**Robot vacuum cleaner with a rinsed roller mop**

**Who and why**
- For homes with hard floors and rugs. Owners want dust and dried stains removed in one run, right up to walls and into corners.
- A premium product: cleaning sells it, but cost still counts on every piece.
- 200,000 a year.

**Size and movement**
- Passes under furniture 110 mm high.
- Turns on the spot within a 390 mm circle.
- At most 5.5 kg, since people carry it upstairs.
- Travels at 0.3 m/s and crosses a 25 mm sill head-on.

**Cleaning**
- Mops a track at least 230 mm wide, to within 15 mm of a wall.
- Sweeps to within 20 mm of an inside corner.
- Sealed suction at least 20 kPa; 15 minutes at full power.
- Keeps the wet mop clear of 10 mm carpet pile.
- Keeps its dry brushes clear of a wet floor.
- Holds 200 ml of dust, 100 ml of clean and 70 ml of dirty water.

**Docking station (fixed; distances from the body's centre and the floor)**
- Two charging contacts at the rear: 12 mm either side of the middle, 46 mm up, 173 mm back.
- Water filling at the rear: 28 mm right, 50 mm up.
- Dirty-water suction at the rear: 35 mm left, 39 mm up.
- Dust emptying underneath: 29 × 27 mm, 50 mm left, 27.5 mm back.

**Safety and care**
- IEC 60335-1 and 60335-2-2; never drives down stairs.
- Main brush, mop roller and dust bin come out without tools.

**Maker**
- An appliance maker with moulding, pressing, electronics and assembly halls, and suppliers for castings, machining, extrusion, sintering, springs, rubber, thermoforming, motors and cells.

The designer's answer:

**What the rooms ask**

The hard cases are a 25 mm sill, a wall, a corner and a carpet. I take 5 kg, so 49 N on the floor. x points to the robot's left, y to the rear and z up, from the floor under the wheel axis.

**A long mop in a round body**

1. **Round plan, 353 mm across.** A square body reaches corners more easily. To turn within 390 mm its sides could be only 390/√2 = 276 mm, and the mop module is 282 mm long.

2. **Flat top at 98 mm.** The lidar module is 16 mm high. On the roof it would bring the height to 114 mm, over the limit. It sits behind a slit in the front instead. The price is that it sees only ahead, so the robot must turn to map what lies behind.

3. **The mop slides out sideways.** A fixed roller would leave 48 mm of floor dry beside a wall. It cannot simply be longer, because at the hood's rear edge the round body is only 131 mm to each side. So hood, roller and tray travel 62 mm to the right on two 4 mm rods.
   - The end cap then stands 24.8 mm past the bumper's outline, and full-diameter pile begins 11 mm from the wall.
   - The rack pushes outward through a spring that yields 25 mm, so a knock does not reach the gear motor.

4. **The mop rests by its own weight.** A crank of 8.25 mm radius lifts it by a hook: 15 mm up, with 1.5 mm of float below the floor line. A cover then closes under the roller. Its lowest point is 22 − 25.9 + 15 = 11.1 mm above the floor.

5. **The roller is wrung and rinsed at every turn.** It turns against the travel. Pile from the floor meets a steel scraper first, then 32 rinse outlets. The air pump draws the tray empty through the dirty tank.

6. **The side brush rides on a swinging arm.** With its housing kept inside the 166 mm body wall, a fixed brush would stop 31 mm short of a corner. The 27.2 mm arm takes the hub out to 170 mm and the bristles to about 14 mm from the corner. Swung 50 degrees, the arm is back within the bumper's outline.

**Over the sill**

7. **The nose is a ramp.** It curves up to 26.3 mm, 1 mm below the bumper. With the centre of mass 7 mm ahead of the axle, the caster carries 49 × 7/123 = 2.8 N. On the 51.6-degree slope at 25 mm, with 0.4 friction, that asks 2.8 × tan 73.4° = 9 N. The tyres give 46 × 0.6 = 28 N.

8. **76 mm wheels on sprung arms.** They drop 30 mm, so a wheel still reaches the floor while the belly is on the sill. Levers geared to the wheels reach 20 mm ahead of the tyres and hook over the edge.

9. **Weight goes forward.** Mop and tanks are heavy at the rear. The battery therefore lies behind the caster, and three steel plates (0.26 kg) sit in the nose. That is dead mass, but without it a full tank and a lifted wet mop leave almost no load on the caster.

**Dust, air and water**

10. **The main brush floats.** Its housing pivots behind the brush and runs on three small wheels. A cam moves its tail 3.7 mm, and the 2:1 lever lifts the brush about 7 mm. A silicone boot joins it to the bin.

11. **The bin sits in the middle, under the lid.** Air passes a pleated filter, then a 150 W, 27 kPa blower, and leaves over the mop's tunnel through the right flank. A guard with 4.3 mm slots covers the impeller when the bin is out.

12. **The tanks fill the rear arc** beside the dock's fittings. The main board sits high in the nose, away from them.

**What each drive needs and gives** (motor watts taken at the shaft, before gear losses)

- Wheel: 0.4 N m running. 6 W at 6,000 rpm is 9.5 mN m; × 60 = 0.57 N m. Slipping at 0.6 friction takes 23 × 0.6 × 0.038 = 0.52 N m; the current limit allows 1.6.
- Main brush: 0.08 N m; 15 W at 11,000 rpm through 8:1 gives 0.10.
- Mop roller: 0.22 N m; 8 W at 220 rpm gives 0.35.
- Side brush: 0.04 N m; 2 W at 200 rpm gives 0.095.
- Mop slide: 16 N peak × 6.8 mm = 0.11 N m at the pinion.
- Mop lift: about 12 N × 8.25 mm = 0.10 N m; limit 0.2.
- Swing arm: 0.065 N m, limit 0.13. Brush cam: 0.1, limit 0.2. Mop cover: 0.09, limit 0.24.
- The small gear motors strip at 0.25 N m, so current limits keep them below it.

At 1.6 N m the axle gear's teeth carry 1.6/0.018 = 89 N. The axle gear is therefore die-cast zinc and its pinion sintered bronze. The first gear and the motor pinion carry 30 N or less and are acetal. A 6800 ball bearing takes the wheel.

**Making 200,000 a year**

- Chassis, main covers, shell, bumper and mop housing: PC-ABS, injection moulded, with draft on the deep walls. Side openings need slides.
- Wheel gearcases, their lids and the wheel carriers: glass-filled PA6, for stiff gear centres.
- Drive end beside the wet roller: glass-filled PBT, which takes up little water.
- Tanks: ABS halves, welded. Bin: clear PC, so the owner sees the filling.
- Tyres: TPU. Boots: silicone.
- Scraper and counterweights: stamped. Roller tube and heat sink: sawn from drawn or extruded stock.
- Bought: motors, blower, pumps, battery, bearings, sensors, filter, pile sleeve, screws and most pins.

**Leads and hoses**

- The wheel leads have a loop at each arm.
- The mop's leads roll in a lane behind the bin; its two hoses hang in loops over the carriage.
- Leads to the shell have slack for lifting it 90 mm.
- The battery feeds the board through a 20 A fuse.
- The rear sensors' plug has 14 pins, one for each wire, which is more than any motor plug has. In a wheel lead's place it would put motor voltage on 3.3 V sensors, and lead length prevents only some swaps.

**Assembly**

1. Screw the belly plate to the chassis; fit floor sensors, brush housing and wheel modules.
2. Fit the mop slide, then the mop from below, and drop in its guide pins.
3. Add bumper, caster and side-brush arm.
4. Add blower, tanks, pumps, counterweights and board; plug the leads.
5. Fit battery and bottom cover, then the shell with four screws under the lid, then the rear cover.
6. Add roller, main brush, guard, side brush, bin and lid.

The brush guard opens by pinching two latches, the roller pulls out against a magnet, and the bin lifts out. The side brush needs a screwdriver.

**Verdict on the brief**

- Height 110 mm: met, 98.
- Turning circle 390 mm: to be tested. The body takes 353 with the mop in; with the arm in, the side brush's stiff fork sweeps 2 × (161.4 + 31.4) = 386, which leaves 4 for play. An outer prong 4.5 mm longer would sweep just under 390 and leave nothing. The bristles reach further, but bend.
- Mass 5.5 kg: not shown yet. The estimate is 5.0, which leaves only 0.5; the pieces' masses must be added up and the robot weighed.
- Speed 0.3 m/s: met, 100 rpm × π × 76 mm = 0.40.
- Sill 25 mm: to be tested. The ramp clears it within about 26 degrees of head-on; the flanks end at 21 mm. It needs a dry floor with about 0.6 friction, and the margin is small. The rounded front of the caster's fork meets the edge at about 72 degrees. With 0.4 friction no steady push lifts it on a slope over 68, so the fork needs a flatter front. The push needed for the tyres' own climb has still to be worked out.
- Mopped track 230 mm: met, 254. Dried stains in one run: to be tested; if the mop's own weight presses too lightly, it needs a spring.
- Wall 15 mm: met, 11. Corner 20 mm: met, about 14.
- Carpet 10 mm: to be tested. The mop clears 11.1 if all wheels sink equally. The lightly loaded caster sinks less than the tyres, and each millimetre of difference lowers the mop by 89/123 = 0.7. With the tyres fully sunk, 1.5 mm uses up the spare 1.1; if the pile then gets wet, the crank needs a longer throw.
- Dry brushes clear: met, about 7 mm for the main brush and 3 mm for the side bristles.
- Suction 20 kPa: the blower gives 27 sealed; with the bin's seals, to be tested.
- Full power 15 minutes: met by calculation, 71 Wh/190 W = 22.
- Dust 200 ml: to be tested. The bin holds about 230 up to the filter's top, but dust above the inlet's rim can fall back. With the rim 78 mm above the floor only about 175 would lie below it. It stands at 83, which at about 7 ml a millimetre gives 175 + 35 = 210. The lid's front finger grip keeps 8 mm behind the inlet, since close to the rim it would choke the air's way to the filter. The gap between rim and lid is only 7.5 mm, so volume and airflow have to be measured with a full bin. Clean water 100 ml: met, about 110. Dirty water 70 ml: met, about 80 up to the level probes.
- Dock positions: met. Contacts 12 mm either side, 46 up, 173 back; filling 28 right, 50 up; suction 35 left, 39 up; dust port 29.4 × 27, centred 49.7 left and 27.5 back.
- Tool-free care: met for the three items named.
- Safety standards and stairs: to be tested. Four cliff sensors and two wheel-drop switches stop the drives. No cliff sensor looks down behind the wheels, so the robot still needs one at the rear, or a control that reverses only over floor it has just crossed.
- 200,000 a year: the processes suit it. Cost: not costed; every piece needs a price before release.

design.py (build123d, millimetres) builds the pieces and their assembly, and ends with product, the parts list, where each made piece names the folder of its shop programs. Its other words: bodies: what moves as one, the first standing still; joins: how the copies of a body hold; joints: a tree, each at 0 in the pose drawn; stops: copies that meet at the end of a range; couples: gears, screws, belts and cables; followers: pushed along until they touch; rolls: how it runs on the floor; springs: their two ends; cables: drawn only; order: each copy with the way it comes from, and how far; show: about six seconds of the product at work; along: threaded on before the wire is fixed; bends: pressed aside as the other moves; limbs: a latch, tab or flap that bends as part of its piece; yearly: how many are made in a year; spec: the ratings, loads, sizes and flows of such a product; drives: what moves each axis; tools: tool points with their payload. Part 1 of 5:

FILE: design.py
"""Robot vacuum cleaner with a rinsed roller mop. It drives toward -y; +x is its left; the origin lies on the floor under the wheel axis.
Gearcases, wheels and end plates are drawn lying: their x and y are the robot's y and z, and their z runs along the robot's x."""
from collections import namedtuple
from functools import cache
from math import acos, atan2, copysign, cos, degrees, dist, hypot, pi, radians, sin, sqrt, tan

from build123d import *


# ---------------------------------------------------------------- moulding and fastening
DRAFT, BORE_DRAFT, WALL, THIN, DECK_WALL = 0.6, 1.2, 2.2, 1.8, 2.5
COVER_WALL, FRONT_WALL, TOP_WALL, RIB = 3, 2.4, 3.5, 1.8
BACKLASH = 0.14  # of a module, off each tooth
RUN, GRIP = 0.2, 0.05  # play of a moulded bearing; interference of a press fit
PIN_SEAT, GEAR_PIN_SEAT = 3.96, 1.98  # holes that grip a 4 mm and a 2 mm steel pin
Screw = namedtuple("Screw", "d length head high pilot clear boss")
BIG = Screw(2.9, 9.5, 5.5, 2.4, 2.3, 3.2, 6.5)  # thread-forming, ST2.9
SMALL = Screw(2.2, 6.5, 4.2, 1.8, 1.75, 2.4, 4.6)  # thread-forming, ST2.2
SUNK_HEAD, SUNK_DEPTH = 4.0, 0.9  # ST2.2 countersunk
LONG_SCREW, WEIGHT_SCREW, LEAD_IN, SEAT_LAND = 13, 16, 0.4, 2.8  # two longer ST2.9; the chamfer at the mouth of a seat, and its straight land
PIN_D, PIN_L, PIN_HEAD = 4, 22, (7, 1.4)  # headed pivot pin
SIDES = (1, -1)  # left, right

# ---------------------------------------------------------------- N20 gear motor
MICRO_W = 12  # width
MICRO_H = 10  # thickness over the flats
MICRO_GEARS = 9  # gearbox length
MICRO_CAN = 15  # motor length behind the gearbox
MICRO_BACK = 27  # length behind the front, terminals included
MICRO_SHAFT = 3  # shaft diameter
MICRO_FLAT = 2.5  # shaft over its flat
MICRO_SHAFT_L = 10  # shaft length from the front
MICRO_BOSS = 4  # boss round the shaft, diameter
MICRO_BOSS_H = 0.8  # boss height
MICRO_APART = 9  # the two M1.6 threads, centre to centre
MICRO_ENCODER, MICRO_ENCODER_BACK = 12, 31  # width of an encoder's board, and the length with it
MICRO_SCREWS, MICRO_WALL = ((-MICRO_APART / 2, 0), (MICRO_APART / 2, 0)), 2.5  # and the wall that it is screwed to

# ---------------------------------------------------------------- body
FRONT_R, REAR_R, DECK_R, STEP_Y = 166, 175.5, 172.9, 8.3
BELLY_Z, BELLY_FLAT_R, RIM_Z, COVER_TOP = 12, 122, 21, 27
NOSE_FOOT, NOSE_SLOPE, NOSE_Z, NOSE_Y = (150, 15.4), 14, 26.5, 8  # the nose's ramp: radius and height of its foot, its slope there, its height at the rim, and its axis
DECK_Z, DECK_TOP, SHELL_TOP, HEIGHT = 29.5, 32, 94, 98
CEILING = SHELL_TOP - TOP_WALL
GUSSETS, BIN_WELL_Z, BAFFLE = (0, 12, 38, 142, 180, 215, 235, 254, 286, 305, 325), 72, ((-146, 62.9), (-162, 62.9))
RIBS = (((-38, -103), (-38, -118.5)), ((38, -103), (38, -118.5)), ((40.5, -123), (55.5, -134)),
        ((58, -103), (58, -133)), ((-60, -103), (-60, -133)))
LID_R, LID_MAGNETS = 163, ((118, -60), (-118, -60), (60, 100), (-60, 100))
KEY_AT, KEY_ARM, KEY_W, KEY_LEAF = (0, -100), 28, 7, 34
KEY_TRAVEL, KEY_GAP, SWITCH_TOP, SWITCH_TRAVEL = 1.3, 0.3, 6.6, 0.25  # over the board's underside, for a 6 x 6 x 5 tactile switch
POWER_AT, POWER_WELL, POWER_WELL_Z = (27, -112), (22, 13), 81.4  # the main switch, reached under the lid
SEAT_Z, COUNTERBORE = 22, 7  # where the cover screws' heads bear
COVER_SCREWS = ((38.3, -142.8), (-38.3, -142.8), (-85.8, -82.7), (106.2, -66.2), (145.4, -65.7), (141.5, 29.2), (-141.5, 29.2))
TAIL_SCREWS, CORNER_SCREWS, CORNER_SEAT_Z = ((18.7, 155.4), (-18.7, 155.4)), ((109.7, 126.7), (-109.7, 126.7)), 24.5
BELLY_SCREWS = ((-75, 41), (86, 42), (156, 58))
SHELL_SCREWS, SHELL_POST_Z = ((58, -136), (-58, -136), (125, 80), (-125, 80)), 80
LABEL = (-30.5, 71.4, -102.7, -73)
BRUSH_OPENING = (-98.6, 98.6, -68.3, 5.2)
WHEEL_OPENING = ((102.5, -46), (116, -46), (118, -50), (118, -58), (132, -58), (144, -60.5), (152, -60), (152, 5), (148, 5), (148, 24), (131, 24), (131, 42.6), (102.5, 42.6))
SEAM_Y = 42.6
DUST_PORT, FINGER_RECESS = (35, 64.4, 14, 41), (-30.5, 1, 7.5, 20)
HATCH, HATCH_SCREWS, HATCH_T = (-95.8, -56.6, 5.2, 14), ((-88, 10), (-64.4, 10)), 1.5
CLIFFS = (((46, -151.5), 16, 23), ((-46.6, -152), 20, 23), ((138.4, -76.2), 16, 23), ((-140.5, -72.5), 18, 26.5))  # place, window's length, lens height
CLIFF_L, CLIFF_W, CLIFF_H = 15, 8.6, 12
CARPET_AT, CARPET_D = (-50, -125.4), 14
BAY_FRONT, BAY_REAR, BAY_END, BAY_ROOF = 50, 121, 144.5, 68  # the mop's tunnel
BAY_TOP = BAY_ROOF + DECK_WALL
GRILLE_Y, GRILLE_Z, GRILLE_PITCH, GRILLE_SLOTS = (22, 46), 37.5, 3.55, 12
EDGE_WINDOW = ((-49, 75), (-49, 52), (-39, 45), (-11, 45), (-11, 75))
FRONT_PANEL, CAMERA_WINDOW, NOZZLES = (-61, 61, 41, 68), (-32, 32, 48, 66), ((47, 54.5), (-47, 54.5))
CAMERA_SCREWS, CAMERA_Y, NOZZLE_L = ((26, 57), (-26, 57)), -156, 9
LIDAR_SLIT, LIDAR_SCREWS, LIDAR_Z = (-126, 126, 70, 78), ((22, -141), (-22, -141)), 84
PANEL_X, PANEL_TOP = 72.7, 88  # rear panel
REAR_WINDOW, CONTACT_X, CONTACT_Y, CONTACT_Z, CONTACT_W, FILL_AT = (-60, 60, 68, 82), 12, 173, 46, 8, (-28, 50)
CONTACT = (0.4, 9.8, 3.5, 0.8)  # thickness, half length, tails, bend radius
TAIL_Y, TAIL_Z, TAIL_D, TAIL_W = 157.5, 17.5, 11, 16.5
DRAIN_AT, DRAIN_SIZE, DRAIN_Y = (75, 138), (20, 28.4), 142

# ---------------------------------------------------------------- bumper
LIP_R, BUMPER_R, BUMPER_Z, BUMPER_TOP, STRIP_R, STRIP_T, BUMP = 176.5, 175.2, 27.3, 94.5, (169.5, 173), 1.8, 3
NOTCH_ANGLE, NOTCH_Z, NOTCH_HALF = 224, 47.5, (49, 38.5)
STRIP_SCREW_R, STRIP_SCREWS, NOTCH_SCREWS = 171.4, (183, 202.5, 242, 260, 280, 306.7, 330, 354), (214, 235)
SLIT_Z, SLIT_X, SLIT_POST_X, WINDOW_X, WINDOW_Z = (62, 78), (150, 144), 81, (71, 63), 38
SLIT_WINDOW = (44.8, 51)  # angle from the front, half width
SIDE_WINDOW = ((-61, 78, 3), (-61, 47, 3), (-50, 35, 3), (-10, 35, 3), (-10, 78, 3))
LUG_X, LUG_Y, LUG_W, LUG_T, BUMPER_SPRING = 31, -156, 6, 2.5, (5, 14)
BUMPER_SPRING_Z, BUMPER_SEAT_TOP, BUMPER_WIRE = 35.5, 41.5, 0.4

# ---------------------------------------------------------------- caster
CASTER_AT, CASTER_WELL_R, FORK_R, TRAIL, CASTER_D, CASTER_W = (0, -132), 26, 24, 9, 26, 20
FORK_TOP, CASTER_PIN_Z = 37.3, 50.5
CASTER_COMB, FORK_RECESS = (58, 122, 4), (17.6, 16.6, 0.7)  # angles of its ends, and of its teeth; half axes and depth

# ---------------------------------------------------------------- battery, board, air and water
BATTERY_AT, BATTERY, BATTERY_Z, BATTERY_PAD, BATTERY_WELL = (12, -88.8), (140, 28, 48.5), 16.4, (120, 22, 2), (143, 31.6)
END_PAD = (18, 22, 2)
# Steel plates in the nose keep the centre of mass 7 ahead of the wheel axis with a full tank and the wet mop lifted.
WEIGHT_Z, WEIGHT_T, WEIGHTS, WEIGHT_SCREWS = 41, 3, 3, ((59, -115), (-59, -115))
WEIGHT_HALF = ((23.5, -108), (23.5, -126), (43.5, -126), (43.5, -108), (66, -108), (66, -131.3), (55, -131.3), (51, -135), (23.5, -135), (23.5, -158))
BOARD, BOARD_Z, BOARD_SCREWS = (-66, 66, -128, -72), 73, ((38, -121), (-38, -121), (54, -79), (-54, -79))
SINK, SINK_Z, SINK_BASE, SINK_FINS, SINK_SCREWS, MODULE_T = (-33, 33, -147.5, -107.5), 63.5, 2.5, (10, 4.8, 1.8, 9.5), ((29, -112), (-29, -112)), 1.2  # fins: count, pitch, width, height
BIN_REAR, BIN_NOSE, BIN_NOSE_Z, BIN_TOP = (-42, 66, 9, 46.5), (-80, 28, -53, -7.5), 57, 90.5
BIN_DOOR, FLAP_STUDS, FILTER, FILTER_Z, FILTER_FOAM = (42, 61, 18, 37), ((38.8, 22), (38.8, 33)), (-26.5, 37.5, 27, 36), (35.2, 85.2), 2
BLOWER_AT, BLOWER_X, BLOWER_D, BLOWER_L, DUCT_SCREWS, DUCT_EAR_Z = (22, 64.5), -48, 42, 46, ((-53, 51.5), (-72, 51.5)), 78
INLET_GUARD, INLET_FLANGE, INLET_SLOTS = (29, 26.4, 4), (32, 1), (5, 5.6, 4.3)  # diameter, opening and depth; diameter and thickness; count, pitch and width
EXHAUST_X, EXHAUST, EXHAUST_WALL = (-98, -153.5), ((45.2, 71.2), (61.5, 71.2), (61.5, 89.6), (35.2, 89.6), (45.2, 78)), (-152, -155.2, 18, 21)  # its ends, its section (y, z), and the chamber behind the grille
TANK_Y, TANK_R, TANK_TOP, CLEAN_X, DIRTY_X, BARB_Z = 127.3, 170.8, 90, (-103, -18), (28, 103), 84.2
BARB, VENT_AT, DRAIN_SEAL = (3.5, 2, 0.2), (-60, 84), (7.5, 11, 4.7)  # spigot for 2.5 x 4 hose, its bore and its barb; bore, diameter and length
TANK_SCREWS, TANK_EAR_Z, CLEAN_BARBS, DIRTY_BARBS, PROBES = ((-13, 132), (23, 132)), 42, (-30, -40), (40, 72), ((53, 78), (59, 78))
SPIGOT_L, AIR_SCREEN, DOCK_DRAIN_AT, DOCK_DRAIN, AIR_OUTLET = 6.5, (64.5, 79.5, 79.2, 86.8), (35, 39), (8, 8, 158), (100, 112)  # the valve's diameter, length and inner end
PLUGS = {"right wheel": (-39, -72, 90), "blower": (-20, -72, 90), "mop": (-1, -72, 90), "brush": (14, -72, 90), "cam": (23, -72, 90), "left wheel": (36, -72, 90),
         "thermistor": (62, -72, 90), "battery": (66, -91, 0), "charge": (66, -105, 0),
         "pumps": (66, -119, 0), "side": (-66, -88, 180), "right sensors": (-66, -108, 180), "module": (-25, -128, 270), "left sensors": (25, -128, 270), "rear": (-50, -128, 270)}  # place on the board's edge, and the way it faces
PUMPS, PUMP_D, PUMP_L, SLEEVE_D, SLEEVE_BORE, SLEEVE_L = ((103, -90), (82, -121), (0, 154)), 21, 36, 25, 20, 16
SPEAKER_AT, EDGE_SENSOR_SCREW = (160.5, 33), (-157.5, -4)

# ---------------------------------------------------------------- wheel module; pairs are (y, z)
AXLE, TRACK, TYRE_D, TYRE_W, RIM_D = (0, 38), 232, 76, 22, 62
BLOCKS, WIDE_ROW, TREAD = 20, 13.5, 2
ARM_PIVOT, ARM_DROP = (-50, 20), 33
WHEEL_MOTOR_AT, CLIMB_AT, CLIMB_R = (-48, 63.5), (-34, 37), 24
Gear = namedtuple("Gear", "module count shift")
PINION, FIRST_WHEEL = Gear(0.5, 12, 0.35), Gear(0.5, 48, -0.35)
FIRST_PINION, SECOND_WHEEL = Gear(0.6, 12, 0.35), Gear(0.6, 48, -0.35)
SECOND_PINION, AXLE_GEAR, CLIMB_GEAR = Gear(0.8, 12, 0.35), Gear(0.8, 45, -0.35), Gear(0.8, 36, -0.35)
CASE_X, CASE_FLOOR, CASE_RIM, LID_X, LEVER_X = 128, 130, 143.5, 145.3, 145.8
STAGE_X = (140, 136, 130.5)  # inboard faces of the three stages
WHEEL_MOTOR_X, WHEEL_MOTOR, ENCODER_L, CUP_R, MOTOR_SHAFT, PINION_W, PIN_BORE = 133.8, (24.4, 30.8), 6, 14.4, 2, 3.2, 2.1
CASE_SCREWS = ((10.2, 17.9), (-7, 64), (-54, 45.5))
CARRIER_X, CARRIER_FACE, CARRIER_RIM, CARRIER_TOP, PIVOT_X = 100, 102.5, 146, 88.6, 118.4
SPRING_EYE, SPRING_POST, SPRING_X, SPRING_D, SPRING_WIRE, POST_D = (-54, 82.3), (34, 76), 131.5, 8, 0.65, 5.9  # its hooks are 6.7 inside
CARRIER_SCREWS, CARRIER_EAR = (((126, -72), 50), ((94.5, 18.8), DECK_TOP)), 4  # place and the height of its seat; thickness of the ears
HORN_R, HORN_ARC, SWITCH_ANGLE, SWITCH_LEAD = 57.9, (70, 94), 73, (-8, 82)  # about the arm's pivot
AXLE_THREAD, LEVER_THREAD = (3, 2.5, 10, 12), (2, 1.6, 8, 9.5)  # thread, tap drill, and the depth of each

# ---------------------------------------------------------------- main brush; pairs are (y, z)
BRUSH_AT, BRUSH_D, BRUSH_X, CORE_D, TWIST, FLUTES = (-41, 19), 38, (-81, 65), 19, 170, 12
COLLAR_D, CORE_AF, FIN_ANGLES, BRISTLE_ANGLES, BRUSH_TURN = 24, 10.4, (0, 60, 180, 240), (120, 300), -51
BRUSH_PIVOT, BRUSH_LIFT, BRUSH_FLOAT, EYE_X, GROOVE = (9, 37), 9, 2, 89.7, (1.4, 10)
GUARD_X, GUARD_Y, GUARD_Z, GUARD_NOSE, MOUTH = (-96.6, 80), (-66.6, 2.2), 4, (-52, 10.5), (-83.6, 68, -58, -26.5)
GUARD_LIP, LIP_T, LIP_KNEE, LIP_EDGE = (-85.8, 69.6, -28.3, -21), 1.5, -25.6, 1
GUARD_SEAMS, SEAM = ((-96.6, 55.6, -64.4), (55.6, 80, -65.3), (-85.8, 80, -20.7)), (0.5, 0.3)  # from, to and y; width and depth
# As drawn the cam holds the brush where its tips just touch. At work it lets go: the housing sinks onto these wheels,
# fins and bristles bend 1.1 into the floor, and the lip skims it.
GUIDE_XS, GUIDE_AT, GUIDE_D = (-80.5, -15.7, 39.2), (-8.3, 5.4), 10
LATCHES, LATCH_Y, LATCH_ROOF = ((-50.5, -1), (68.5, 1)), (-11.8, 0), 16  # place and the way that its barb points
LATCH_BOW, LATCH_LEG, LATCH_TOP, LATCH_LEDGE, LATCH_BITE = 5.4, 1.4, 16, 11, 0.9
DETENT_XS, DETENT_W, DETENT_Z = (-62, 44), 7, 22
CHAMBER_R, THROAT, THROAT_TOP, BOOT_CUFF = 21, (-26, 14, -30, -16), 50, 3
BRUSH_MOTOR_AT, BRUSH_MOTOR, POD_RIM = (-48, 58), (27.7, 37.8), 93.5
BRUSH_IDLER, BRUSH_GEAR = Gear(0.6, 24, -0.35), Gear(0.6, 24, 0.35)
POD_SCREWS, POD_LID_SCREWS = ((-8, 20.5), (-57, 40.5)), ((-60, 15), (-4, 10), (-22, 36))
CAM_AT, CAM_X, CAM_D, CAM_THROW, CAM_STOP, TAIL_PEG = (34, 49.3), 73.5, 19.1, 2.35, (10, 3.4), (34, 39)
CAM_SHAFT_L, CAM_START, IDLER_PIN = 6.5, 55, (77.2, 10)  # the cam meets its peg at that angle, and lets the brush sink before it

# ---------------------------------------------------------------- side brush
SWING_AT, SWING_ARM, SWING_ANGLE, SWING = (-100.8, -100.8), 27.2, 225, 50
ARM_R, ARM_Z, ARM_FLOOR, ARM_RIM, SKIRT_Z, ARM_SCREWS = 13.25, 29.5, 31.2, 42.6, 26.3, ((18.6, 8.9), (18.6, -8.9))
POCKET_R, POCKET_HALF, POCKET_CORNER, POCKET_Z, POCKET_ROOF = 124.5, 53, 28, 25.5, 47.5
POCKET_SCREWS, POCKET_SEAT_Z = ((-69.7, -125), (-115.4, -77.3)), 27.6
SPUR, SWING_GEAR, SPUR_W, IDLER_W = Gear(0.8, 17, 0), Gear(0.8, 34, 0), 3, 4.5
HUB_Z, HUB_R, HUB_TURN, TUFTS = 17.5, 9.9, 140, ((12.5, 26), (11, 19.5))
BOW_Z, BOW_R, BOW_D, BOW_ARC = 9, 13, 5.6, (205, 196, 160, 90)  # the level of its fork; the angles of its root, of both ends of its dip, and of its tip
BOW_DIP = (0, 0.2, 0.5, 0.8, 1)  # heights along the dip, as shares of the whole
SIDE_LIFT, RAMP_ANGLE, SPINDLE_Z, SPINDLE_L, CROSS_PIN = 5, 110, 15.8, 21.5, (1.5, 10)

# ---------------------------------------------------------------- mop; pairs are (y, z)
MOP_AT, MOP_D, PILE_X, MOP_TUBE, MOP_LIFT, MOP_FLOAT, MOP_STROKE = (89, 22), 44, (-133, 128.3), (34, 2), 15, 1.5, 62
HOOD_X, HOOD_FRONT, HOOD_Z, HOOD_R, CAP_X, MOTOR_CAP_X = (-136.8, 133.4), 52.5, 9, 28.3, -139, 143.5
HOOD_TOP, HOOD_REAR_Z, CAP_SEAM, HOOD_SEAM_X = MOP_AT[1] + HOOD_R, 12.5, (69, 31), -120
CORNER_CUT, CORNER_X, CORNER_Y, END_WALL_Y, CAP_MAGNET_AT, CAP_MAGNET, PEG = 245.2, -127.2, 100, 66.4, (60.8, 36), (8, 3), (2.4, 4.4)
HOOD_SCREWS, MOTOR_CAP_SCREWS = ((55.6, 47.3), (80, 46.4)), ((59, 18), (70, 37.5))
COVER_R, COVER_ARC, COVER_X, COVER_SWING = (24, 25.5), (-20, 85), (-124.3, 124.8), 122
TRACK_R, TRACK_ARC, TRACK_T, TAIL_ANGLE, COVER_STOP = (22.4, 23.75), (-22, 88), 1.5, 150, (22.5, 3.4)
COVER_GEAR, COVER_GEAR_X, COVER_MOTOR_AT, COVER_MOTOR_X = Gear(0.8, 42, 0), 130, (62.8, 40), 125.5
MOP_MOTOR_X, MOP_MOTOR, DOG_X, DOG_AF = 76, (24, 58), (60, 70), 12
TRAY, TRAY_TOP, RIB_PITCH, TRAY_LATCH, TRAP = (-135, 133, 54.9, 67.5), 18.8, 20.25, (-133.4, -120.6, 56.6, 65.3), (-105, -65)
TRAY_LIP_Z, SIEVE_Z, SIEVE_T, SIEVE_SLOT, SIEVE_PITCH = 20, 14.6, 1.2, (1.1, 5.6), 4
LATCH_TONGUE, LATCH_PIN_AT, LATCH_STROKE, LATCH_SEAT_X, LATCH_SPRING = (58, 64, 12, 13.5), (-126.5, 13), 2.5, -108, (4, 0.3)
COVER_CATCH = (115, 123.6)
SCRAPER, SCRAPER_Z, SCRAPER_T, SCRAPER_R, SCRAPER_SCREWS = (-128, 124, 55.5, 68.6), 24, 0.8, 1, ((-110, 59.5), (0, 59.5), (78, 59.5))
MANIFOLD, MANIFOLD_Z, OUTLETS, OUTLET_PITCH, CHANNEL, LANE_PITCH = (-123.4, 122, 71.5, 88.2), 45.3, 32, 7.7, 1.3, 2.5
COVER_WELL, COVER_WELL_Z = (88, COVER_MOTOR_X, 55.3, 68.2), 33.6
GUIDE_PINS, SLEEVE_Z, SLEEVE_TOP, SLOT_PLAY = ((-15, 60.5), (65, 60.5)), 30, 66.5, 0.5
DRAIN_BARB, RINSE_BARB, BARB_TOP, MOP_FLAG = (48, 60), (52, 73.6), 58, (-10, 95.5)
LIFT_SENSOR_AT, SLOT_SENSOR = (MOP_FLAG[0], MOP_FLAG[1] + 5), (11, 15)
CRANK_AT, CRANK_Y, HOOK_Y, HOOK_T, GUIDE_PIN_L, GUIDE_TOP, GUIDE_GRIP = (15, 77.5), 87, (70.7, 76.3), 3.6, 57, 88, 6.2  # (x, z)
SLIDER, SLIDER_Z, ROD_YS, ROD_Z, ROD_D, ROD_END, EYE_L = (-25, 75, 55.8, 116), 71.3, (68, 118), 78, 4, 3.5, 7
RACK, MOP_YIELD, SLIDE_SPRING = (-2, 75, 116.4, 122.2), 25, (7.5, 0.7, 45)  # the spring's diameter, wire and length
SLIDE_MOTOR_AT, SLIDE_MOTOR_Z, SLIDE_LEAD, FLAG_Y = (6, 130), 67, (19, 141), 92


# ---------------------------------------------------------------- sketches and features used throughout
CUT, KEEP = Mode.SUBTRACT, Mode.INTERSECT


def polar(r, angle, about=(0, 0)):
    return (about[0] + r * cos(radians(angle)), about[1] + r * sin(radians(angle)))


def heading(a, b):
    return degrees(atan2(b[1] - a[1], b[0] - a[0]))


def both(*spots):
    """The spots and their mirror images across the robot's middle."""
    return [(side * x, y) for x, y in spots for side in (1, -1)]


def discs(d, *spots):
    with BuildSketch(mode=Mode.PRIVATE) as s:
        with Locations(*(spots or [(0, 0)])):
            Circle(d / 2)
    return s.sketch


def rect(x0, x1, y0, y1, r=0):
    with BuildSketch(mode=Mode.PRIVATE) as s:
        with Locations(((x0 + x1) / 2, (y0 + y1) / 2)):
            RectangleRounded(abs(x1 - x0), abs(y1 - y0), r) if r else Rectangle(abs(x1 - x0), abs(y1 - y0))
    return s.sketch


def pad(w, h, at=(0, 0), turn=0, r=0):
    return Pos(*at) * Rot(Z=turn) * rect(-w / 2, w / 2, -h / 2, h / 2, r)


def outline(*corners):
    """A closed outline; a corner (x, y, r) is rounded."""
    points = [c[:2] for c in corners]
    if sum(a[0] * b[1] - a[1] * b[0] for a, b in zip(points, points[1:] + points[:1])) < 0:
        points.reverse()
    with BuildSketch(mode=Mode.PRIVATE) as s:
        Polygon(*points, align=None)
        for x, y, r in (c for c in corners if len(c) == 3):
            fillet(s.vertices().sort_by_distance((x, y, 0))[0], r)
    return s.sketch


def belt(*circles):
    """The outline of a belt laid anticlockwise round circles (x, y, r)."""
    ways = [heading(a, b) - degrees(acos((a[2] - b[2]) / dist(a[:2], b[:2]))) for a, b in zip(circles, circles[1:] + circles[:1])]
    edges = []
    for c, after, come, go in zip(circles, circles[1:] + circles[:1], ways[-1:] + ways[:-1], ways):
        edges.append(Edge.make_three_point_arc(*(polar(c[2], come + (go - come) % 360 * k / 2, c) for k in range(3))))
        edges.append(Edge.make_line(polar(c[2], go, c), polar(after[2], go, after)))
    return Sketch([Face(Wire(edges))])


def sector(r0, r1, a0, a1, about=(0, 0)):
    arc = lambda r, a, b: Edge.make_three_point_arc(*(polar(r, k, about) for k in (a, (a + b) / 2, b)))
    ends = [Edge.make_line(polar(r1, a, about), polar(r0, a, about)) for a in (a1, a0)]
    return Sketch([Face(Wire([arc(r1, a0, a1), ends[0], *([arc(r0, a1, a0)] if r0 else []), ends[1]]))])


def d_shape(d, over_flat):
    return discs(d) & rect(-d, d, -d, over_flat - d / 2)


def hexagon(across_flats):
    return outline(*(polar(across_flats / sqrt(3), 60 * k) for k in range(6)))


def teeth(module, count, shift=0.0):
    """Involute spur teeth, 20 degrees, with backlash; one tooth points along x."""
    pitch = module * count / 2
    base, tip, root = pitch * cos(radians(20)), pitch + module * (0.95 + shift), pitch - module * (1.25 - shift)
    roll = lambda r: sqrt(max(r / base, 1) ** 2 - 1) - acos(min(base / r, 1))
    half = lambda r: degrees((pi / 2 + 2 * shift * tan(radians(20)) - BACKLASH) / count + roll(pitch) - roll(r))
    foot = base if base > root + 0.4 * module else root
    flank, edges = (foot, (max(root, base) + tip) / 2, tip), []
    for at in (360 * k / count for k in range(count)):
        up, down = [polar(r, at - half(r)) for r in flank], [polar(r, at + half(r)) for r in flank[::-1]]
        gap = [down[-1], *([polar(root, at + half(root)), polar(root, at + 360 / count - half(root))] if foot > root else []), polar(foot, at + 360 / count - half(foot))]
        edges += [Edge.make_three_point_arc(*up), Edge.make_line(up[-1], down[0]), Edge.make_three_point_arc(*down), *map(Edge.make_line, gap, gap[1:])]
    return Sketch([Face(Wire(edges))])


def meshed(a, a_count, a_turn, b, b_count):
    """The angle at which the gear at b stands in mesh with the gear at a."""
    return heading(b, a) + 180 / b_count - (a_turn - heading(a, b)) * a_count / b_count


def between(a, to_a, b, to_b, side=1):
    """The centre that lies to_a from a and to_b from b, left of the way from a to b."""
    return polar(to_a, heading(a, b) + side * degrees(acos((to_a ** 2 + dist(a, b) ** 2 - to_b ** 2) / (2 * to_a * dist(a, b)))), a)


def faces_of(sketches):
    return [f for s in (sketches if isinstance(sketches, (list, tuple)) else [sketches]) for f in s.faces()]


def rise(sketches, start, end, mode=Mode.ADD, draft=DRAFT, on=Plane.XY):
    """Extrudes from one level to another, narrowing by the draft on the way."""
    way = on.z_dir * (1 if end > start else -1)
    laid = [on.offset(start) * f for f in faces_of(sketches)]
    return extrude([f if f.normal_at().dot(way) > 0 else -f for f in laid], abs(end - start), dir=way, taper=draft, mode=mode)


def sink(sketches, start, end, draft=DRAFT, on=Plane.XY):
    return rise(sketches, start, end, CUT, draft, on)


def plate(sketches, start, end, mode=Mode.ADD, on=Plane.XY):
    return rise(sketches, start, end, mode, 0, on)


def pierce(sketches, start, end, on=Plane.XY):
    return rise(sketches, start, end, CUT, 0, on)


def spin(*corners, at=(0, 0), mode=Mode.ADD):
    """Revolves an outline of corners (radius, z) about the upright through at."""
    return revolve((Pos(*at) * (Plane.XZ * outline(*corners))).faces(), Axis((*at, 0), (0, 0, 1)), mode=mode)


def tool(sketches, start, end, on=Plane.XY, draft=DRAFT):
    """A drafted solid that stands apart from the piece: a side core, or a body to cut with."""
    with BuildPart(mode=Mode.PRIVATE) as p:
        rise(sketches, start, end, draft=draft, on=on)
    return p.part


def side_core(sketches, tip, far, on):
    """A side core: the sketches are its section at the tip, and it widens on its way out of the mould."""
    grow = abs(far - tip) * tan(radians(DRAFT))
    return tool([Face(f.outer_wire().offset_2d(grow, kind=Kind.INTERSECTION)) for f in faces_of(sketches)], far, tip, on)


def cored(blank, cores):
    """The piece as it leaves a mould with side cores."""
    with BuildPart() as p:
        add(blank)
        add(list(cores.values()), mode=CUT)
    return p.part


def barbed(blank, rings):
    with BuildPart() as p:
        add([blank, *rings])
    return p.part


def mirrored(left):
    with BuildPart() as p:
        add(mirror(left, Plane.XY, mode=Mode.PRIVATE))
    return p.part


def lean(depth):
    """How far a drafted face moves over that depth."""
    return abs(depth) * tan(radians(DRAFT))


def grown(box, by, r=0):
    return rect(box[0] - by, box[1] + by, box[2] - by, box[3] + by, r)


def ribs(lines, foot, top):
    rise([belt((*a, RIB / 2), (*b, RIB / 2)) for a, b in lines], foot, top)


def middle(box):
    return ((box[0] + box[1]) / 2, (box[2] + box[3]) / 2)


def posts(spots, foot, top, d=BIG.boss):
    rise(discs(d + 2 * lean(top - foot), *spots), foot, top)


def pilots(spots, mouth, floor, screw=BIG):
    sink(discs(screw.pilot + 0.05, *spots), mouth, floor)


def countersinks(spots, face, way):
    for at in spots:
        spin((0, face), (SUNK_HEAD / 2, face), (SMALL.clear / 2, face + way * (SUNK_HEAD - SMALL.clear) / 2), (SMALL.clear / 2, face + way * 2), (0, face + way * 2), at=at, mode=CUT)


def press_seat(d, at, mouth, bottom, on=Plane.XY):
    """The seat of a pressed part: a straight land at the bottom, and draft from there to the mouth."""
    land = bottom + copysign(SEAT_LAND, mouth - bottom)
    pierce(discs(d - GRIP, at), land, bottom, on)
    sink(discs(d - GRIP + 2 * lean(mouth - land), at), mouth, land, on=on)


def lead_ins(d, spots, mouth, way, size=LEAD_IN):
    """Chamfers the mouths of bores that run that way from there."""
    for at in spots:
        spin((0, mouth), (d / 2 + size, mouth), (d / 2 - 0.1, mouth + way * (size + 0.1)), (0, mouth + way * (size + 0.1)), at=at, mode=CUT)


def barbs(spots, tip, way, on=Plane.XY):
    """The barbs at the tips of spigots that point that way; they are low enough to be stripped from the mould."""
    r, proud = BARB[0] / 2, BARB[2]
    return [on * spun(*((u, tip - way * v) for u, v in ((r - 0.3, 0.4), (r - 0.1, 0.4), (r + proud, 2.4), (r + proud, 2.7), (r - 0.1, 2.9), (r - 0.3, 2.9))), at=at) for at in spots]


def micro_holes(at=(0, 0), turn=0):
    """The holes for the boss and the two M1.6 screws of an N20 gear motor."""
    return [Pos(*at) * Rot(Z=turn) * s for s in (discs(4.2), discs(1.8, *MICRO_SCREWS))]


def spun(*corners, at=(0, 0)):
    with BuildPart(mode=Mode.PRIVATE) as p:
        spin(*corners, at=at)
    return p.part


def radial(angle):
    """An upright plane through the robot's middle that faces outward at that angle."""
    return Plane((0, 0, 0), x_dir=polar(1, angle + 90), z_dir=polar(1, angle))


def apart(a, b):
    return a.module * (a.count + b.count) / 2


def tip_r(gear):
    return gear.module * (gear.count / 2 + 0.95 + gear.shift)


def rounded(corners, r):
    return outline(*((x, y, r) for x, y in corners))


# ---------------------------------------------------------------- body
def body_plan(front, rear, step):
    """The body from above: the front half stands back for the bumper."""
    shoulder = lambda x: step + 0.47 * (abs(x) - FRONT_R)
    with BuildSketch(mode=Mode.PRIVATE) as s:
        Circle(rear)
        add(outline(*((x, shoulder(x)) for x in (-200, -150, 150, 200)), (200, 200), (-200, 200)), mode=KEEP)
        fillet([v for v in s.vertices() if abs(v.X) > FRONT_R - 3 and v.Y > 0], rear - 169)
        Circle(front)
    return s.sketch


def deck_plan():
    return body_plan(FRONT_R, DECK_R, STEP_Y + 2.9)


def skirt_r(r, z):
    return r - lean(z - RIM_Z)


def skin(r, inner, outer):
    """A band that follows the shell's drafted wall of radius r, between two distances from it."""
    return spun(*((skirt_r(r, z) + by, z) for z, by in ((RIM_Z, inner), (RIM_Z, outer), (HEIGHT, outer), (HEIGHT, inner))))


@cache
def under_belly(lift=0):
    """All that lies below the underside, which curves up toward the rim."""
    with BuildPart(mode=Mode.PRIVATE) as p:
        with BuildSketch(Plane.XZ):
            with BuildLine():
                Polyline((FRONT_R + 1, RIM_Z + lift + 0.3), (190, RIM_Z + lift + 0.3), (190, 0), (0, 0), (0, BELLY_Z + lift), (BELLY_FLAT_R, BELLY_Z + lift))
                TangentArc((BELLY_FLAT_R, BELLY_Z + lift), (FRONT_R + 1, RIM_Z + lift + 0.3), tangent=(1, 0))
            make_face()
        revolve(axis=Axis.Z)
    return Rot(Z=90) * p.part


def under_nose(lift=0):
    """At the front the underside curves on up to the bumper, so that the robot rides onto a 25 mm sill; toward the flanks the ramp runs out."""
    foot, rim = (NOSE_FOOT[0] + NOSE_Y, NOSE_FOOT[1] + lift), (FRONT_R + NOSE_Y, NOSE_Z + lift)
    with BuildPart(mode=Mode.PRIVATE) as p:
        with BuildSketch(Plane.XZ):
            with BuildLine():
                Polyline(rim, (rim[0], 0), (foot[0], 0), foot)
                TangentArc(foot, rim, tangent=polar(1, NOSE_SLOPE))
            make_face()
        revolve(axis=Axis.Z, revolution_arc=180)
    return Pos(Y=NOSE_Y) * Rot(Z=180) * p.part


def under_tail(lift=0):
    return spun((0, 0), (190, 0), (190, 26.5 + lift), (152, 16.5 + lift, 40), (130, 13.5 + lift, 40), (0, 13.5 + lift))


def cliff_pad(at, length, width, r=1.5):
    return pad(length, width, at, heading((0, 0), at) + 90, r)


def pocket_plan(inset):
    return Rot(Z=SWING_ANGLE) * rect(POCKET_R + inset, 230, inset - POCKET_HALF, POCKET_HALF - inset, POCKET_CORNER - inset)


def screw_wells(spots, seat):
    sink(discs(COUNTERBORE + 0.2, *spots), BELLY_Z - 1, seat)
    pierce(discs(BIG.clear, *spots), seat, seat + 2)


SWING_MOTOR_AT = polar(apart(SPUR, SWING_GEAR) + 0.1, 0, SWING_AT)
ROD_X = (SLIDER[0] - MOP_STROKE - ROD_END, SLIDER[1] + ROD_END)
ROD_SCREWS = [(x + way * BIG.boss / 2, y) for y in ROD_YS for x, way in zip(ROD_X, (-1.03, 1.03))]
WEIGHT_CORNERS = (*WEIGHT_HALF, *((-x, y) for x, y in WEIGHT_HALF[::-1]))
WEIGHT_HOLES = [(9.4, CASTER_AT), *((3.4, at) for at in WEIGHT_SCREWS)]
ARM_WELL = ((-160, -98.5), (-133, -82.2), (-95, -82.2), (-71.5, -96), (-71.5, -108), (-83.6, -118), (-83.6, -133), (-98.5, -160), (-170, -170))


def duct_ear(screw):
    """How much thicker the draft makes each side of the blower duct's ear at that screw."""
    return lean(screw[0] - DUCT_SCREWS[0][0])

def make_chassis():
    well_top = BATTERY_Z + BATTERY[2]
    with BuildPart() as p:
        plate(rect(-180, 180, -180, 180), DECK_Z, DECK_TOP)
        # raised wells: mop tunnel, battery, caster, side brush, slide motor
        rise(rect(-190, BAY_END + DECK_WALL, BAY_FRONT - COVER_WALL, BAY_REAR + COVER_WALL), DECK_TOP, BAY_TOP)
        rise(pad(BATTERY_WELL[0] + 5, BATTERY_WELL[1] + 4.6, BATTERY_AT, r=3), DECK_TOP, well_top + DECK_WALL)
        rise(discs(2 * CASTER_WELL_R + 4.6, CASTER_AT) + pad(22, 6, (0, CASTER_AT[1] + CASTER_WELL_R)), DECK_TOP, FORK_TOP + 3.7)
        rise(Face(rounded(ARM_WELL, 6).face().outer_wire().offset_2d(DECK_WALL)) & discs(2 * (FRONT_R - FRONT_WALL - 0.4)), DECK_TOP, POCKET_ROOF + DECK_WALL)
        rise(pad(MICRO_W + 5.8, MICRO_H + 6.4, SLIDE_MOTOR_AT, r=2), DECK_TOP, SLIDE_MOTOR_Z + MICRO_WALL)
        ribs(RIBS, DECK_TOP, WEIGHT_Z)
        rise([rect(152, 155.2, -48, BAY_FRONT - 1), rect(-152, -155.2, 1, BAY_FRONT - 1), rect(-99, BATTERY_AT[0] - BATTERY_WELL[0] / 2 - 0.5, -73.2, -70.2), rect(BATTERY_AT[0] + BATTERY_WELL[0] / 2 + 0.5, 99, -73.2, -70.2)], DECK_TOP, 66)
        rise([rect(sum(span) / 2 - RIB, sum(span) / 2 + RIB, BAY_REAR + 1, TANK_Y - THIN) for span in (CLEAN_X, DIRTY_X)], DECK_TOP, DECK_TOP + 8)  # the tanks stand against these
        inner, outer, front, rear = EXHAUST_WALL
        rise(outline((inner, front), (inner, BAY_FRONT - 1), (outer, BAY_FRONT - 1), (outer, rear), (-180, rear), (-180, front)), DECK_TOP, CEILING - 0.3)
        pierce(Face(outline(*EXHAUST).face().outer_wire().offset_2d(0.1, kind=Kind.INTERSECTION)) + rect(EXHAUST[3][0] - 0.3, BAY_FRONT, EXHAUST[3][1] - 0.3, HEIGHT), inner + 1, outer - 1, Plane.YZ)
        rise(deck_plan(), DECK_Z, HEIGHT, KEEP)
        sink(outline((-190, BAY_FRONT), (BAY_END, BAY_FRONT), (BAY_END, 88), (160, 88), (160, 140), (119, 140), (119, BAY_REAR), (-119, BAY_REAR), (-119, 140), (-190, 140)), DECK_Z, BAY_ROOF)
        sink(pad(*BATTERY_WELL, BATTERY_AT, r=1), DECK_Z, well_top)
        sink(discs(2 * CASTER_WELL_R, CASTER_AT), DECK_Z, FORK_TOP + 1.2)
        sink(rounded(ARM_WELL, 6), DECK_Z, POCKET_ROOF)
        sink(pad(MICRO_W + 1.2, MICRO_H + 1.2, SLIDE_MOTOR_AT), DECK_Z, SLIDE_MOTOR_Z)
        # openings for brush, wheels, slider and dust
        pierce(rect(-97.5, 97.5, -70, 8, 1), DECK_Z, DECK_TOP)
        for side in SIDES:
            sink(outline(*((side * x, y) for x, y in ((99.8, -61.2), (148, -61.2), (151.8, -58.5), (151.8, 24.2), (136.5, 24.2), (136.5, 40), (147, 40), (147, 45.2), (99.8, 45.2)))), DECK_TOP, DECK_Z)
            rise(rect(side * 97.7, side * 99.6, -60.5, 7.5), DECK_Z, 17)
        pierce(rect(ROD_X[0] + ROD_END + 1, ROD_X[1] - ROD_END - 1, 55.4, 111, 3), BAY_ROOF, BAY_TOP)
        pierce(grown(DUST_PORT, 0, 2), DECK_Z, DECK_TOP)
        # caster stem, swing arm and the two motors that stand on the chassis
        posts([CASTER_AT], FORK_TOP + 3.7, CASTER_PIN_Z - 0.2, 8.4)
        posts([CASTER_AT], FORK_TOP + 1.2, FORK_TOP, 8.4)
        pierce(discs(PIN_D + RUN, CASTER_AT), FORK_TOP, CASTER_PIN_Z)
        posts([SWING_AT], POCKET_ROOF + DECK_WALL, 56, 24.6)
        sink(discs(20.3, SWING_AT), POCKET_ROOF, 56)
        pierce(micro_holes(SWING_MOTOR_AT, 90), POCKET_ROOF, POCKET_ROOF + DECK_WALL)
        pierce(micro_holes(SLIDE_MOTOR_AT), SLIDE_MOTOR_Z, SLIDE_MOTOR_Z + MICRO_WALL)
        # bosses for the covers below
        for spots, seat in ((COVER_SCREWS + TAIL_SCREWS, SEAT_Z), (CORNER_SCREWS, CORNER_SEAT_Z)):
            posts(spots, DECK_Z, seat + 2)
            pilots(spots, seat + 2, DECK_TOP)
        posts(POCKET_SCREWS[:1], DECK_TOP, 38)
        posts(POCKET_SCREWS[1:], DECK_TOP, 38, 8.4)
        pilots(POCKET_SCREWS, DECK_Z, 38)
        pierce(discs(BIG.clear, *BELLY_SCREWS), DECK_Z, DECK_TOP)
        # tall posts, cored from below: shell, board, wheel carriers
        (front_ear, front_z), (rear_ear, rear_z) = CARRIER_SCREWS
        for spots, top, screw in ((SHELL_SCREWS[:2], SHELL_POST_Z, BIG), (BOARD_SCREWS[:2], BOARD_Z, SMALL), (SINK_SCREWS, SINK_Z, BIG), (both(front_ear), front_z, BIG)):
            posts(spots, DECK_TOP, top, screw.boss + 0.8)
            sink(discs(screw.d + 1.6, *spots), DECK_Z, top - screw.length)
            pilots(spots, top, top - screw.length, screw)
        posts(both(rear_ear), DECK_Z, rear_z - BIG.length)
        pilots(both(rear_ear), rear_z, rear_z - BIG.length)
        # short bosses
        for spots, foot, top, screw in ((WEIGHT_SCREWS, DECK_TOP, WEIGHT_Z, BIG), (TANK_SCREWS, DECK_TOP, TANK_EAR_Z, BIG), ([EDGE_SENSOR_SCREW], DECK_TOP, 36, SMALL),
                                        (BOARD_SCREWS[2:], well_top + DECK_WALL, BOARD_Z, SMALL), (SHELL_SCREWS[2:], BAY_TOP, SHELL_POST_Z, BIG),
                                        *(([at], BAY_TOP, DUCT_EAR_Z - duct_ear(at), BIG) for at in DUCT_SCREWS), (ROD_SCREWS, BAY_TOP, ROD_Z + ROD_D / 2, BIG)):
            posts(spots, foot, top, screw.boss)
            pilots(spots, top, top - screw.length + 0.4, screw)
        # saddles for the guide rods, which are the slider's stops too
        for y in ROD_YS:
            for x, way in zip(ROD_X, (1, -1)):
                rise(rect(x - way * 0.6, x + way * (ROD_END + lean(3)), y - 4.2, y + 4.2), BAY_TOP, ROD_Z + 1.5)
            pierce(belt((y, ROD_Z, ROD_D / 2), (y, ROD_Z + 6, ROD_D / 2 + 0.15)), ROD_X[0], ROD_X[1], Plane.YZ)
        rise(rect(RACK[0] - MOP_STROKE + 0.02, RACK[0] - MOP_STROKE - 4, RACK[2] + 0.4, RACK[3]), BAY_TOP, SLIDER_Z + WALL)  # ends the rack's stroke
        # bumper lugs' windows and spring seats
        for side in SIDES:
            x, seat = side * LUG_X, LUG_Y + LUG_T + BUMPER_SPRING[1]
            pierce(rect(x - LUG_W / 2 - 0.3, x + LUG_W / 2 + 0.3, LUG_Y, LUG_Y + LUG_T + BUMP), DECK_Z, DECK_TOP)
            rise(outline(*((side * (LUG_X + u), y) for u, y in ((-4.8, seat - 9), (-3, seat - 9), (-3, seat), (3, seat), (3, seat - 9), (4.8, seat - 9), (4.8, seat + 2), (-4.8, seat + 2)))), DECK_TOP, BUMPER_SEAT_TOP)
        # sockets for pumps, speaker and sensors; ways for leads
        rise(discs(SLEEVE_D + 4, *PUMPS), DECK_TOP, DECK_TOP + SLEEVE_L)
        sink(discs(SLEEVE_D + 0.1, *PUMPS), DECK_TOP + SLEEVE_L, DECK_TOP)
        rise(pad(9.2, 24.2, SPEAKER_AT, r=1), DECK_TOP, DECK_TOP + 8)
        sink(pad(5.1, 20.1, SPEAKER_AT), DECK_TOP + 8, DECK_TOP)
        for at, _, z in CLIFFS:  # each sensor is pushed up against a bridge
            rise(cliff_pad(at, CLIFF_L + 3.4, 6, 1), DECK_TOP, z + CLIFF_H + 1.5)
            pierce(cliff_pad(at, CLIFF_L, CLIFF_W), DECK_Z, z + CLIFF_H)
            pierce(discs(3, at), z, z + CLIFF_H + 1.5)
        plate(discs(CARPET_D + 2, CARPET_AT), DECK_TOP, DECK_TOP + 1.5)
        pierce(discs(6, CARPET_AT), DECK_TOP, DECK_TOP + 1.5)
        pierce([discs(CARPET_D - 1, CARPET_AT), discs(DRAIN_SEAL[1] + 0.5, (DRAIN_AT[0], DRAIN_Y)), discs(6, SLIDE_LEAD)], DECK_Z, DECK_TOP)
        pierce(discs(4.2, AIR_OUTLET), BAY_ROOF, BAY_TOP)
        pierce(rect(68, 82, -102, -77, 2), well_top, well_top + DECK_WALL)
    return p.part


def make_counterweight():
    with BuildPart() as p:
        plate(rounded(WEIGHT_CORNERS, 1.5), 0, WEIGHT_T)
        pierce([discs(d, at) for d, at in WEIGHT_HOLES], 0, WEIGHT_T)
    return p.part


def make_bottom_cover():
    with BuildPart() as p:
        rise(deck_plan(), BELLY_Z - 1, COVER_TOP)
        add(tool(body_plan(FRONT_R - 2.3, DECK_R - 2.3, STEP_Y + 5.5), COVER_TOP, BELLY_Z) - under_belly(COVER_WALL) - under_nose(COVER_WALL), mode=CUT)
        posts(COVER_SCREWS, BELLY_Z - 1, SEAT_Z + 2, COUNTERBORE + 2.8)
        rise(discs(2 * CASTER_WELL_R + 4.6, CASTER_AT), BELLY_Z - 1, DECK_Z, draft=BORE_DRAFT)
        rise(discs(CARPET_D + 4, CARPET_AT), BELLY_Z - 1, COVER_TOP)
        add(tool(pocket_plan(-2.7), BELLY_Z - 1, POCKET_Z, draft=20) & tool(discs(2 * FRONT_R - 2), BELLY_Z - 1, COVER_TOP))
        add(under_belly(), mode=CUT)
        add(under_nose(), mode=CUT)
        sink(pocket_plan(-0.4), BELLY_Z - 1, POCKET_Z, 20)
        sink(pocket_plan(2.8), COVER_TOP + 1, POCKET_Z)
        sink(rect(-190, 190, SEAM_Y - 0.3, 190), COVER_TOP + 1, BELLY_Z - 1)
        _, x1, y0, _ = BRUSH_OPENING
        left = [(x1, y0), (x1, WHEEL_OPENING[0][1]), *WHEEL_OPENING[1:-2], (131, 60)]
        sink(outline(*left, *((-x, y) for x, y in left[::-1])), COVER_TOP + 1, BELLY_Z - 1)
        sink(discs(2 * CASTER_WELL_R + 0.4, CASTER_AT), BELLY_Z - 1, DECK_Z, BORE_DRAFT)
        sink(discs(CARPET_D + 0.3, CARPET_AT), BELLY_Z - 1, COVER_TOP, BORE_DRAFT)
        sink([cliff_pad(at, length + 0.6, 10) for at, length, _ in CLIFFS], BELLY_Z - 1, COVER_TOP + 1)
        screw_wells(COVER_SCREWS, SEAT_Z)
        pierce(grown(LABEL, 0, 3), BELLY_Z, BELLY_Z + 0.5)
        # a comb behind the caster strips hair from its wheel
        first, last, pitch = CASTER_COMB
        plate(sector(CASTER_WELL_R + 0.4, CASTER_WELL_R + 2.6, first, last, CASTER_AT), BELLY_Z + 0.1, BELLY_Z - 1.4)
        pierce([pad(4, 0.6, polar(CASTER_WELL_R + 1.5, a, CASTER_AT), a) for a in range(first + pitch, last, pitch)], BELLY_Z - 1.4, BELLY_Z - 0.9)
    return p.part


def make_belly_plate():
    front, half = BRUSH_OPENING[3], WHEEL_OPENING[0][0]
    with BuildPart() as p:
        rise(outline((-half, front), (half, front), (half, SEAM_Y), (185, SEAM_Y), (185, 88), (BAY_END, 88), (BAY_END, BAY_FRONT), (-185, BAY_FRONT), (-185, SEAM_Y), (-half, SEAM_Y)), BELLY_Z - 1, DECK_Z)
        rise(discs(2 * DECK_R), BELLY_Z - 1, DECK_Z, KEEP)
        room = outline((-96.5, front + 2.4), (96.5, front + 2.4), (96.5, 0), (190, 0), (190, 95), (BAY_END + 2.4, 95), (BAY_END + 2.4, BAY_FRONT - 2.4), (-190, BAY_FRONT - 2.4), (-190, 0), (-96.5, 0))
        add(tool(room, DECK_Z, BELLY_Z) - under_belly(COVER_WALL), mode=CUT)
        rise(grown(DUST_PORT, 2.2, 4), BELLY_Z, DECK_Z)
        posts(BELLY_SCREWS, BELLY_Z, DECK_Z)
        rise(rect(HATCH[0] - 0.5, HATCH[1] + 2, front + 1, HATCH[3] + 2), BELLY_Z, BELLY_Z + HATCH_T + 2)
        posts(HATCH_SCREWS, BELLY_Z, BELLY_Z + 8, SMALL.boss + 1)
        rise(rect(FINGER_RECESS[0] - 2, FINGER_RECESS[1] + 2, front + 1, FINGER_RECESS[3] + 1), BELLY_Z, BELLY_Z + 4)
        add(under_belly(), mode=CUT)
        sink(grown(DUST_PORT, 0.1, 2), BELLY_Z, DECK_Z)
        pilots(BELLY_SCREWS[:2], DECK_Z, BELLY_Z + COVER_WALL)
        pilots(BELLY_SCREWS[2:], DECK_Z, RIM_Z + 1)
        pierce(rect(HATCH[0] - 0.2, HATCH[1] + 0.2, 0, HATCH[3] + 0.2, 2.7), BELLY_Z, BELLY_Z + HATCH_T)
        pilots(HATCH_SCREWS, BELLY_Z + HATCH_T, BELLY_Z + 8, SMALL)
        x0, x1, y0, y1 = FINGER_RECESS
        pierce(outline((y0 - 1, BELLY_Z), (y0, BELLY_Z + 2), (y1, BELLY_Z)), x0, x1, Plane.YZ)
    return p.part


def make_hatch():
    x0, x1, y0, y1 = HATCH
    with BuildPart() as p:
        plate(outline((x0, y0 + 0.2), (x1, y0 + 0.2), (x1, y1, 2.5), (x0, y1, 2.5)), BELLY_Z, BELLY_Z + HATCH_T)
        countersinks(HATCH_SCREWS, BELLY_Z, 1)
    return p.part


def make_pocket_cover():
    top, hubs = BUMPER_Z - 0.15, [polar(SWING_ARM, SWING_ANGLE + way * SWING, SWING_AT) for way in SIDES]
    with BuildPart() as p:
        plate(pocket_plan(3.2) & discs(2 * FRONT_R - 0.6), POCKET_Z, top)
        posts(POCKET_SCREWS, top, DECK_Z, COUNTERBORE + 3.4)
        plate(discs(9, SWING_AT) - discs(5, SWING_AT), top, ARM_Z - 0.1)
        pierce(sector(SWING_ARM - 14.4, 70, SWING_ANGLE - SWING, SWING_ANGLE + SWING, SWING_AT) & Rot(Z=SWING_ANGLE) * rect(100, 220, -35.2, 35.2), POCKET_Z, DECK_Z)
        pierce(discs(28.8, *hubs), POCKET_Z, DECK_Z)
        pierce(cliff_pad(CLIFFS[3][0], CLIFFS[3][1] + 0.6, 10), POCKET_Z, DECK_Z)
        pierce(discs(COUNTERBORE, *POCKET_SCREWS), POCKET_Z, POCKET_SEAT_Z)
        pierce(discs(BIG.clear, *POCKET_SCREWS), POCKET_Z, DECK_Z)
    return p.part


def axle_slot(y, z, d, half):
    """A slot, open below, into which a steel axle is pressed."""
    pierce(belt((y, z, d / 2 - GRIP / 2), (y, z - 12, d / 2 + 0.1)), -half, half, Plane.YZ)


def make_rear_cover():
    with BuildPart() as p:
        rise(discs(2 * DECK_R) & rect(-116, 116, BAY_REAR, 190), BELLY_Z, DECK_Z)
        add(tool(discs(2 * DECK_R - 4.8) & rect(-113.6, 113.6, BAY_REAR + 2.4, 190), DECK_Z, BELLY_Z) - under_tail(COVER_WALL), mode=CUT)
        posts(TAIL_SCREWS, BELLY_Z, SEAT_Z + 2, COUNTERBORE + 2.8)
        rise(pad(DRAIN_SIZE[0] + 5, DRAIN_SIZE[1] + 5, DRAIN_AT, r=12.4) & discs(2 * DECK_R - 1) & rect(0, 190, BAY_REAR + 0.5, 190), BELLY_Z, COVER_TOP - 2)
        rise([s & discs(2 * DECK_R - 1) & rect(-115.5, 115.5, BAY_REAR + 0.5, 190) for s in (discs(COUNTERBORE + 4, at) for at in CORNER_SCREWS)], BELLY_Z, CORNER_SEAT_Z + 2)
        add(under_tail(), mode=CUT)
        # the tail roller's bracket
        add(tool(rect(-15, 15, 131, TAIL_Y + 8, 3), 22, 13.5, draft=3) & under_tail(1))
        rise(rect(-14.5, 14.5, TAIL_Y - 8.3, TAIL_Y + 7.4, 3), 15, 25.5)
        sink(rect(-12.7, 12.7, 133.5, TAIL_Y - 8.3), 21, 15.7)
        sink(pad(TAIL_W + 1, TAIL_D + 1.4, (0, TAIL_Y)), 13, TAIL_Z + TAIL_D / 2 + 0.6)
        axle_slot(TAIL_Y, TAIL_Z, 3, 12.2)
        sink(pad(DRAIN_SIZE[0] + 1, DRAIN_SIZE[1] + 1, DRAIN_AT, r=10.4), BELLY_Z, DECK_Z)
        add(tool(pad(DRAIN_SIZE[0] + 4, DRAIN_SIZE[1] + 4, DRAIN_AT, r=11.9), BELLY_Z, DECK_Z) & under_tail(0.8), mode=CUT)  # the border round the drain
        add(tool([pad(6, 2, (side * 54.6, BAY_REAR)) for side in SIDES], BELLY_Z, DECK_Z) & under_tail(1.2), mode=CUT)
        pierce(rect(-TAIL_W / 2, TAIL_W / 2, TAIL_Y + 4, TAIL_Y + 9), 13, 15.7)
        sink(discs(BIG.boss + 1, *CORNER_SCREWS), DECK_Z, CORNER_SEAT_Z + 2)
        screw_wells(TAIL_SCREWS, SEAT_Z)
        screw_wells(CORNER_SCREWS, CORNER_SEAT_Z)
    return p.part


def make_tail_roller():
    with BuildPart() as p:
        spin((1.6, -TAIL_W / 2), (TAIL_D / 2 - 0.2, -TAIL_W / 2, 0.8), (TAIL_D / 2, 0), (TAIL_D / 2 - 0.2, TAIL_W / 2, 0.8), (1.6, TAIL_W / 2), (1.52, 0))
    return p.part


def notch(by=0.0):
    """The arch through which the side brush swings out, seen from outside."""
    foot, top = NOTCH_HALF
    slope = (foot - top) / (NOTCH_Z - BUMPER_Z)
    half = lambda z: foot - slope * (z - BUMPER_Z) + by * hypot(1, slope)
    return outline((-half(15), 15), (half(15), 15), (half(NOTCH_Z + by), NOTCH_Z + by, 3 + by), (-half(NOTCH_Z + by), NOTCH_Z + by, 3 + by))


def key_shape(by=0.0):
    with BuildSketch(mode=Mode.PRIVATE) as s:
        for angle in (270, 30, 150):
            add(belt((*KEY_AT, KEY_W / 2 + 1 + by), (*polar(KEY_ARM - KEY_W / 2, angle, KEY_AT), KEY_W / 2 - 0.5 + by)))
    return s.sketch


def bin_plan(by=0.0, r=None):
    (x0, x1, y0, y1), (right, left, front, rear), r = BIN_REAR, BIN_NOSE, r or 4 + by
    return outline((right - by, front - by, r), (left + by, front - by, r), (left + by, y0 - by), (x1 + by, y0 - by, r), (x1 + by, y1 + by, r), (x0 - by, y1 + by, r), (x0 - by, rear + by), (right - by, rear + by, r))
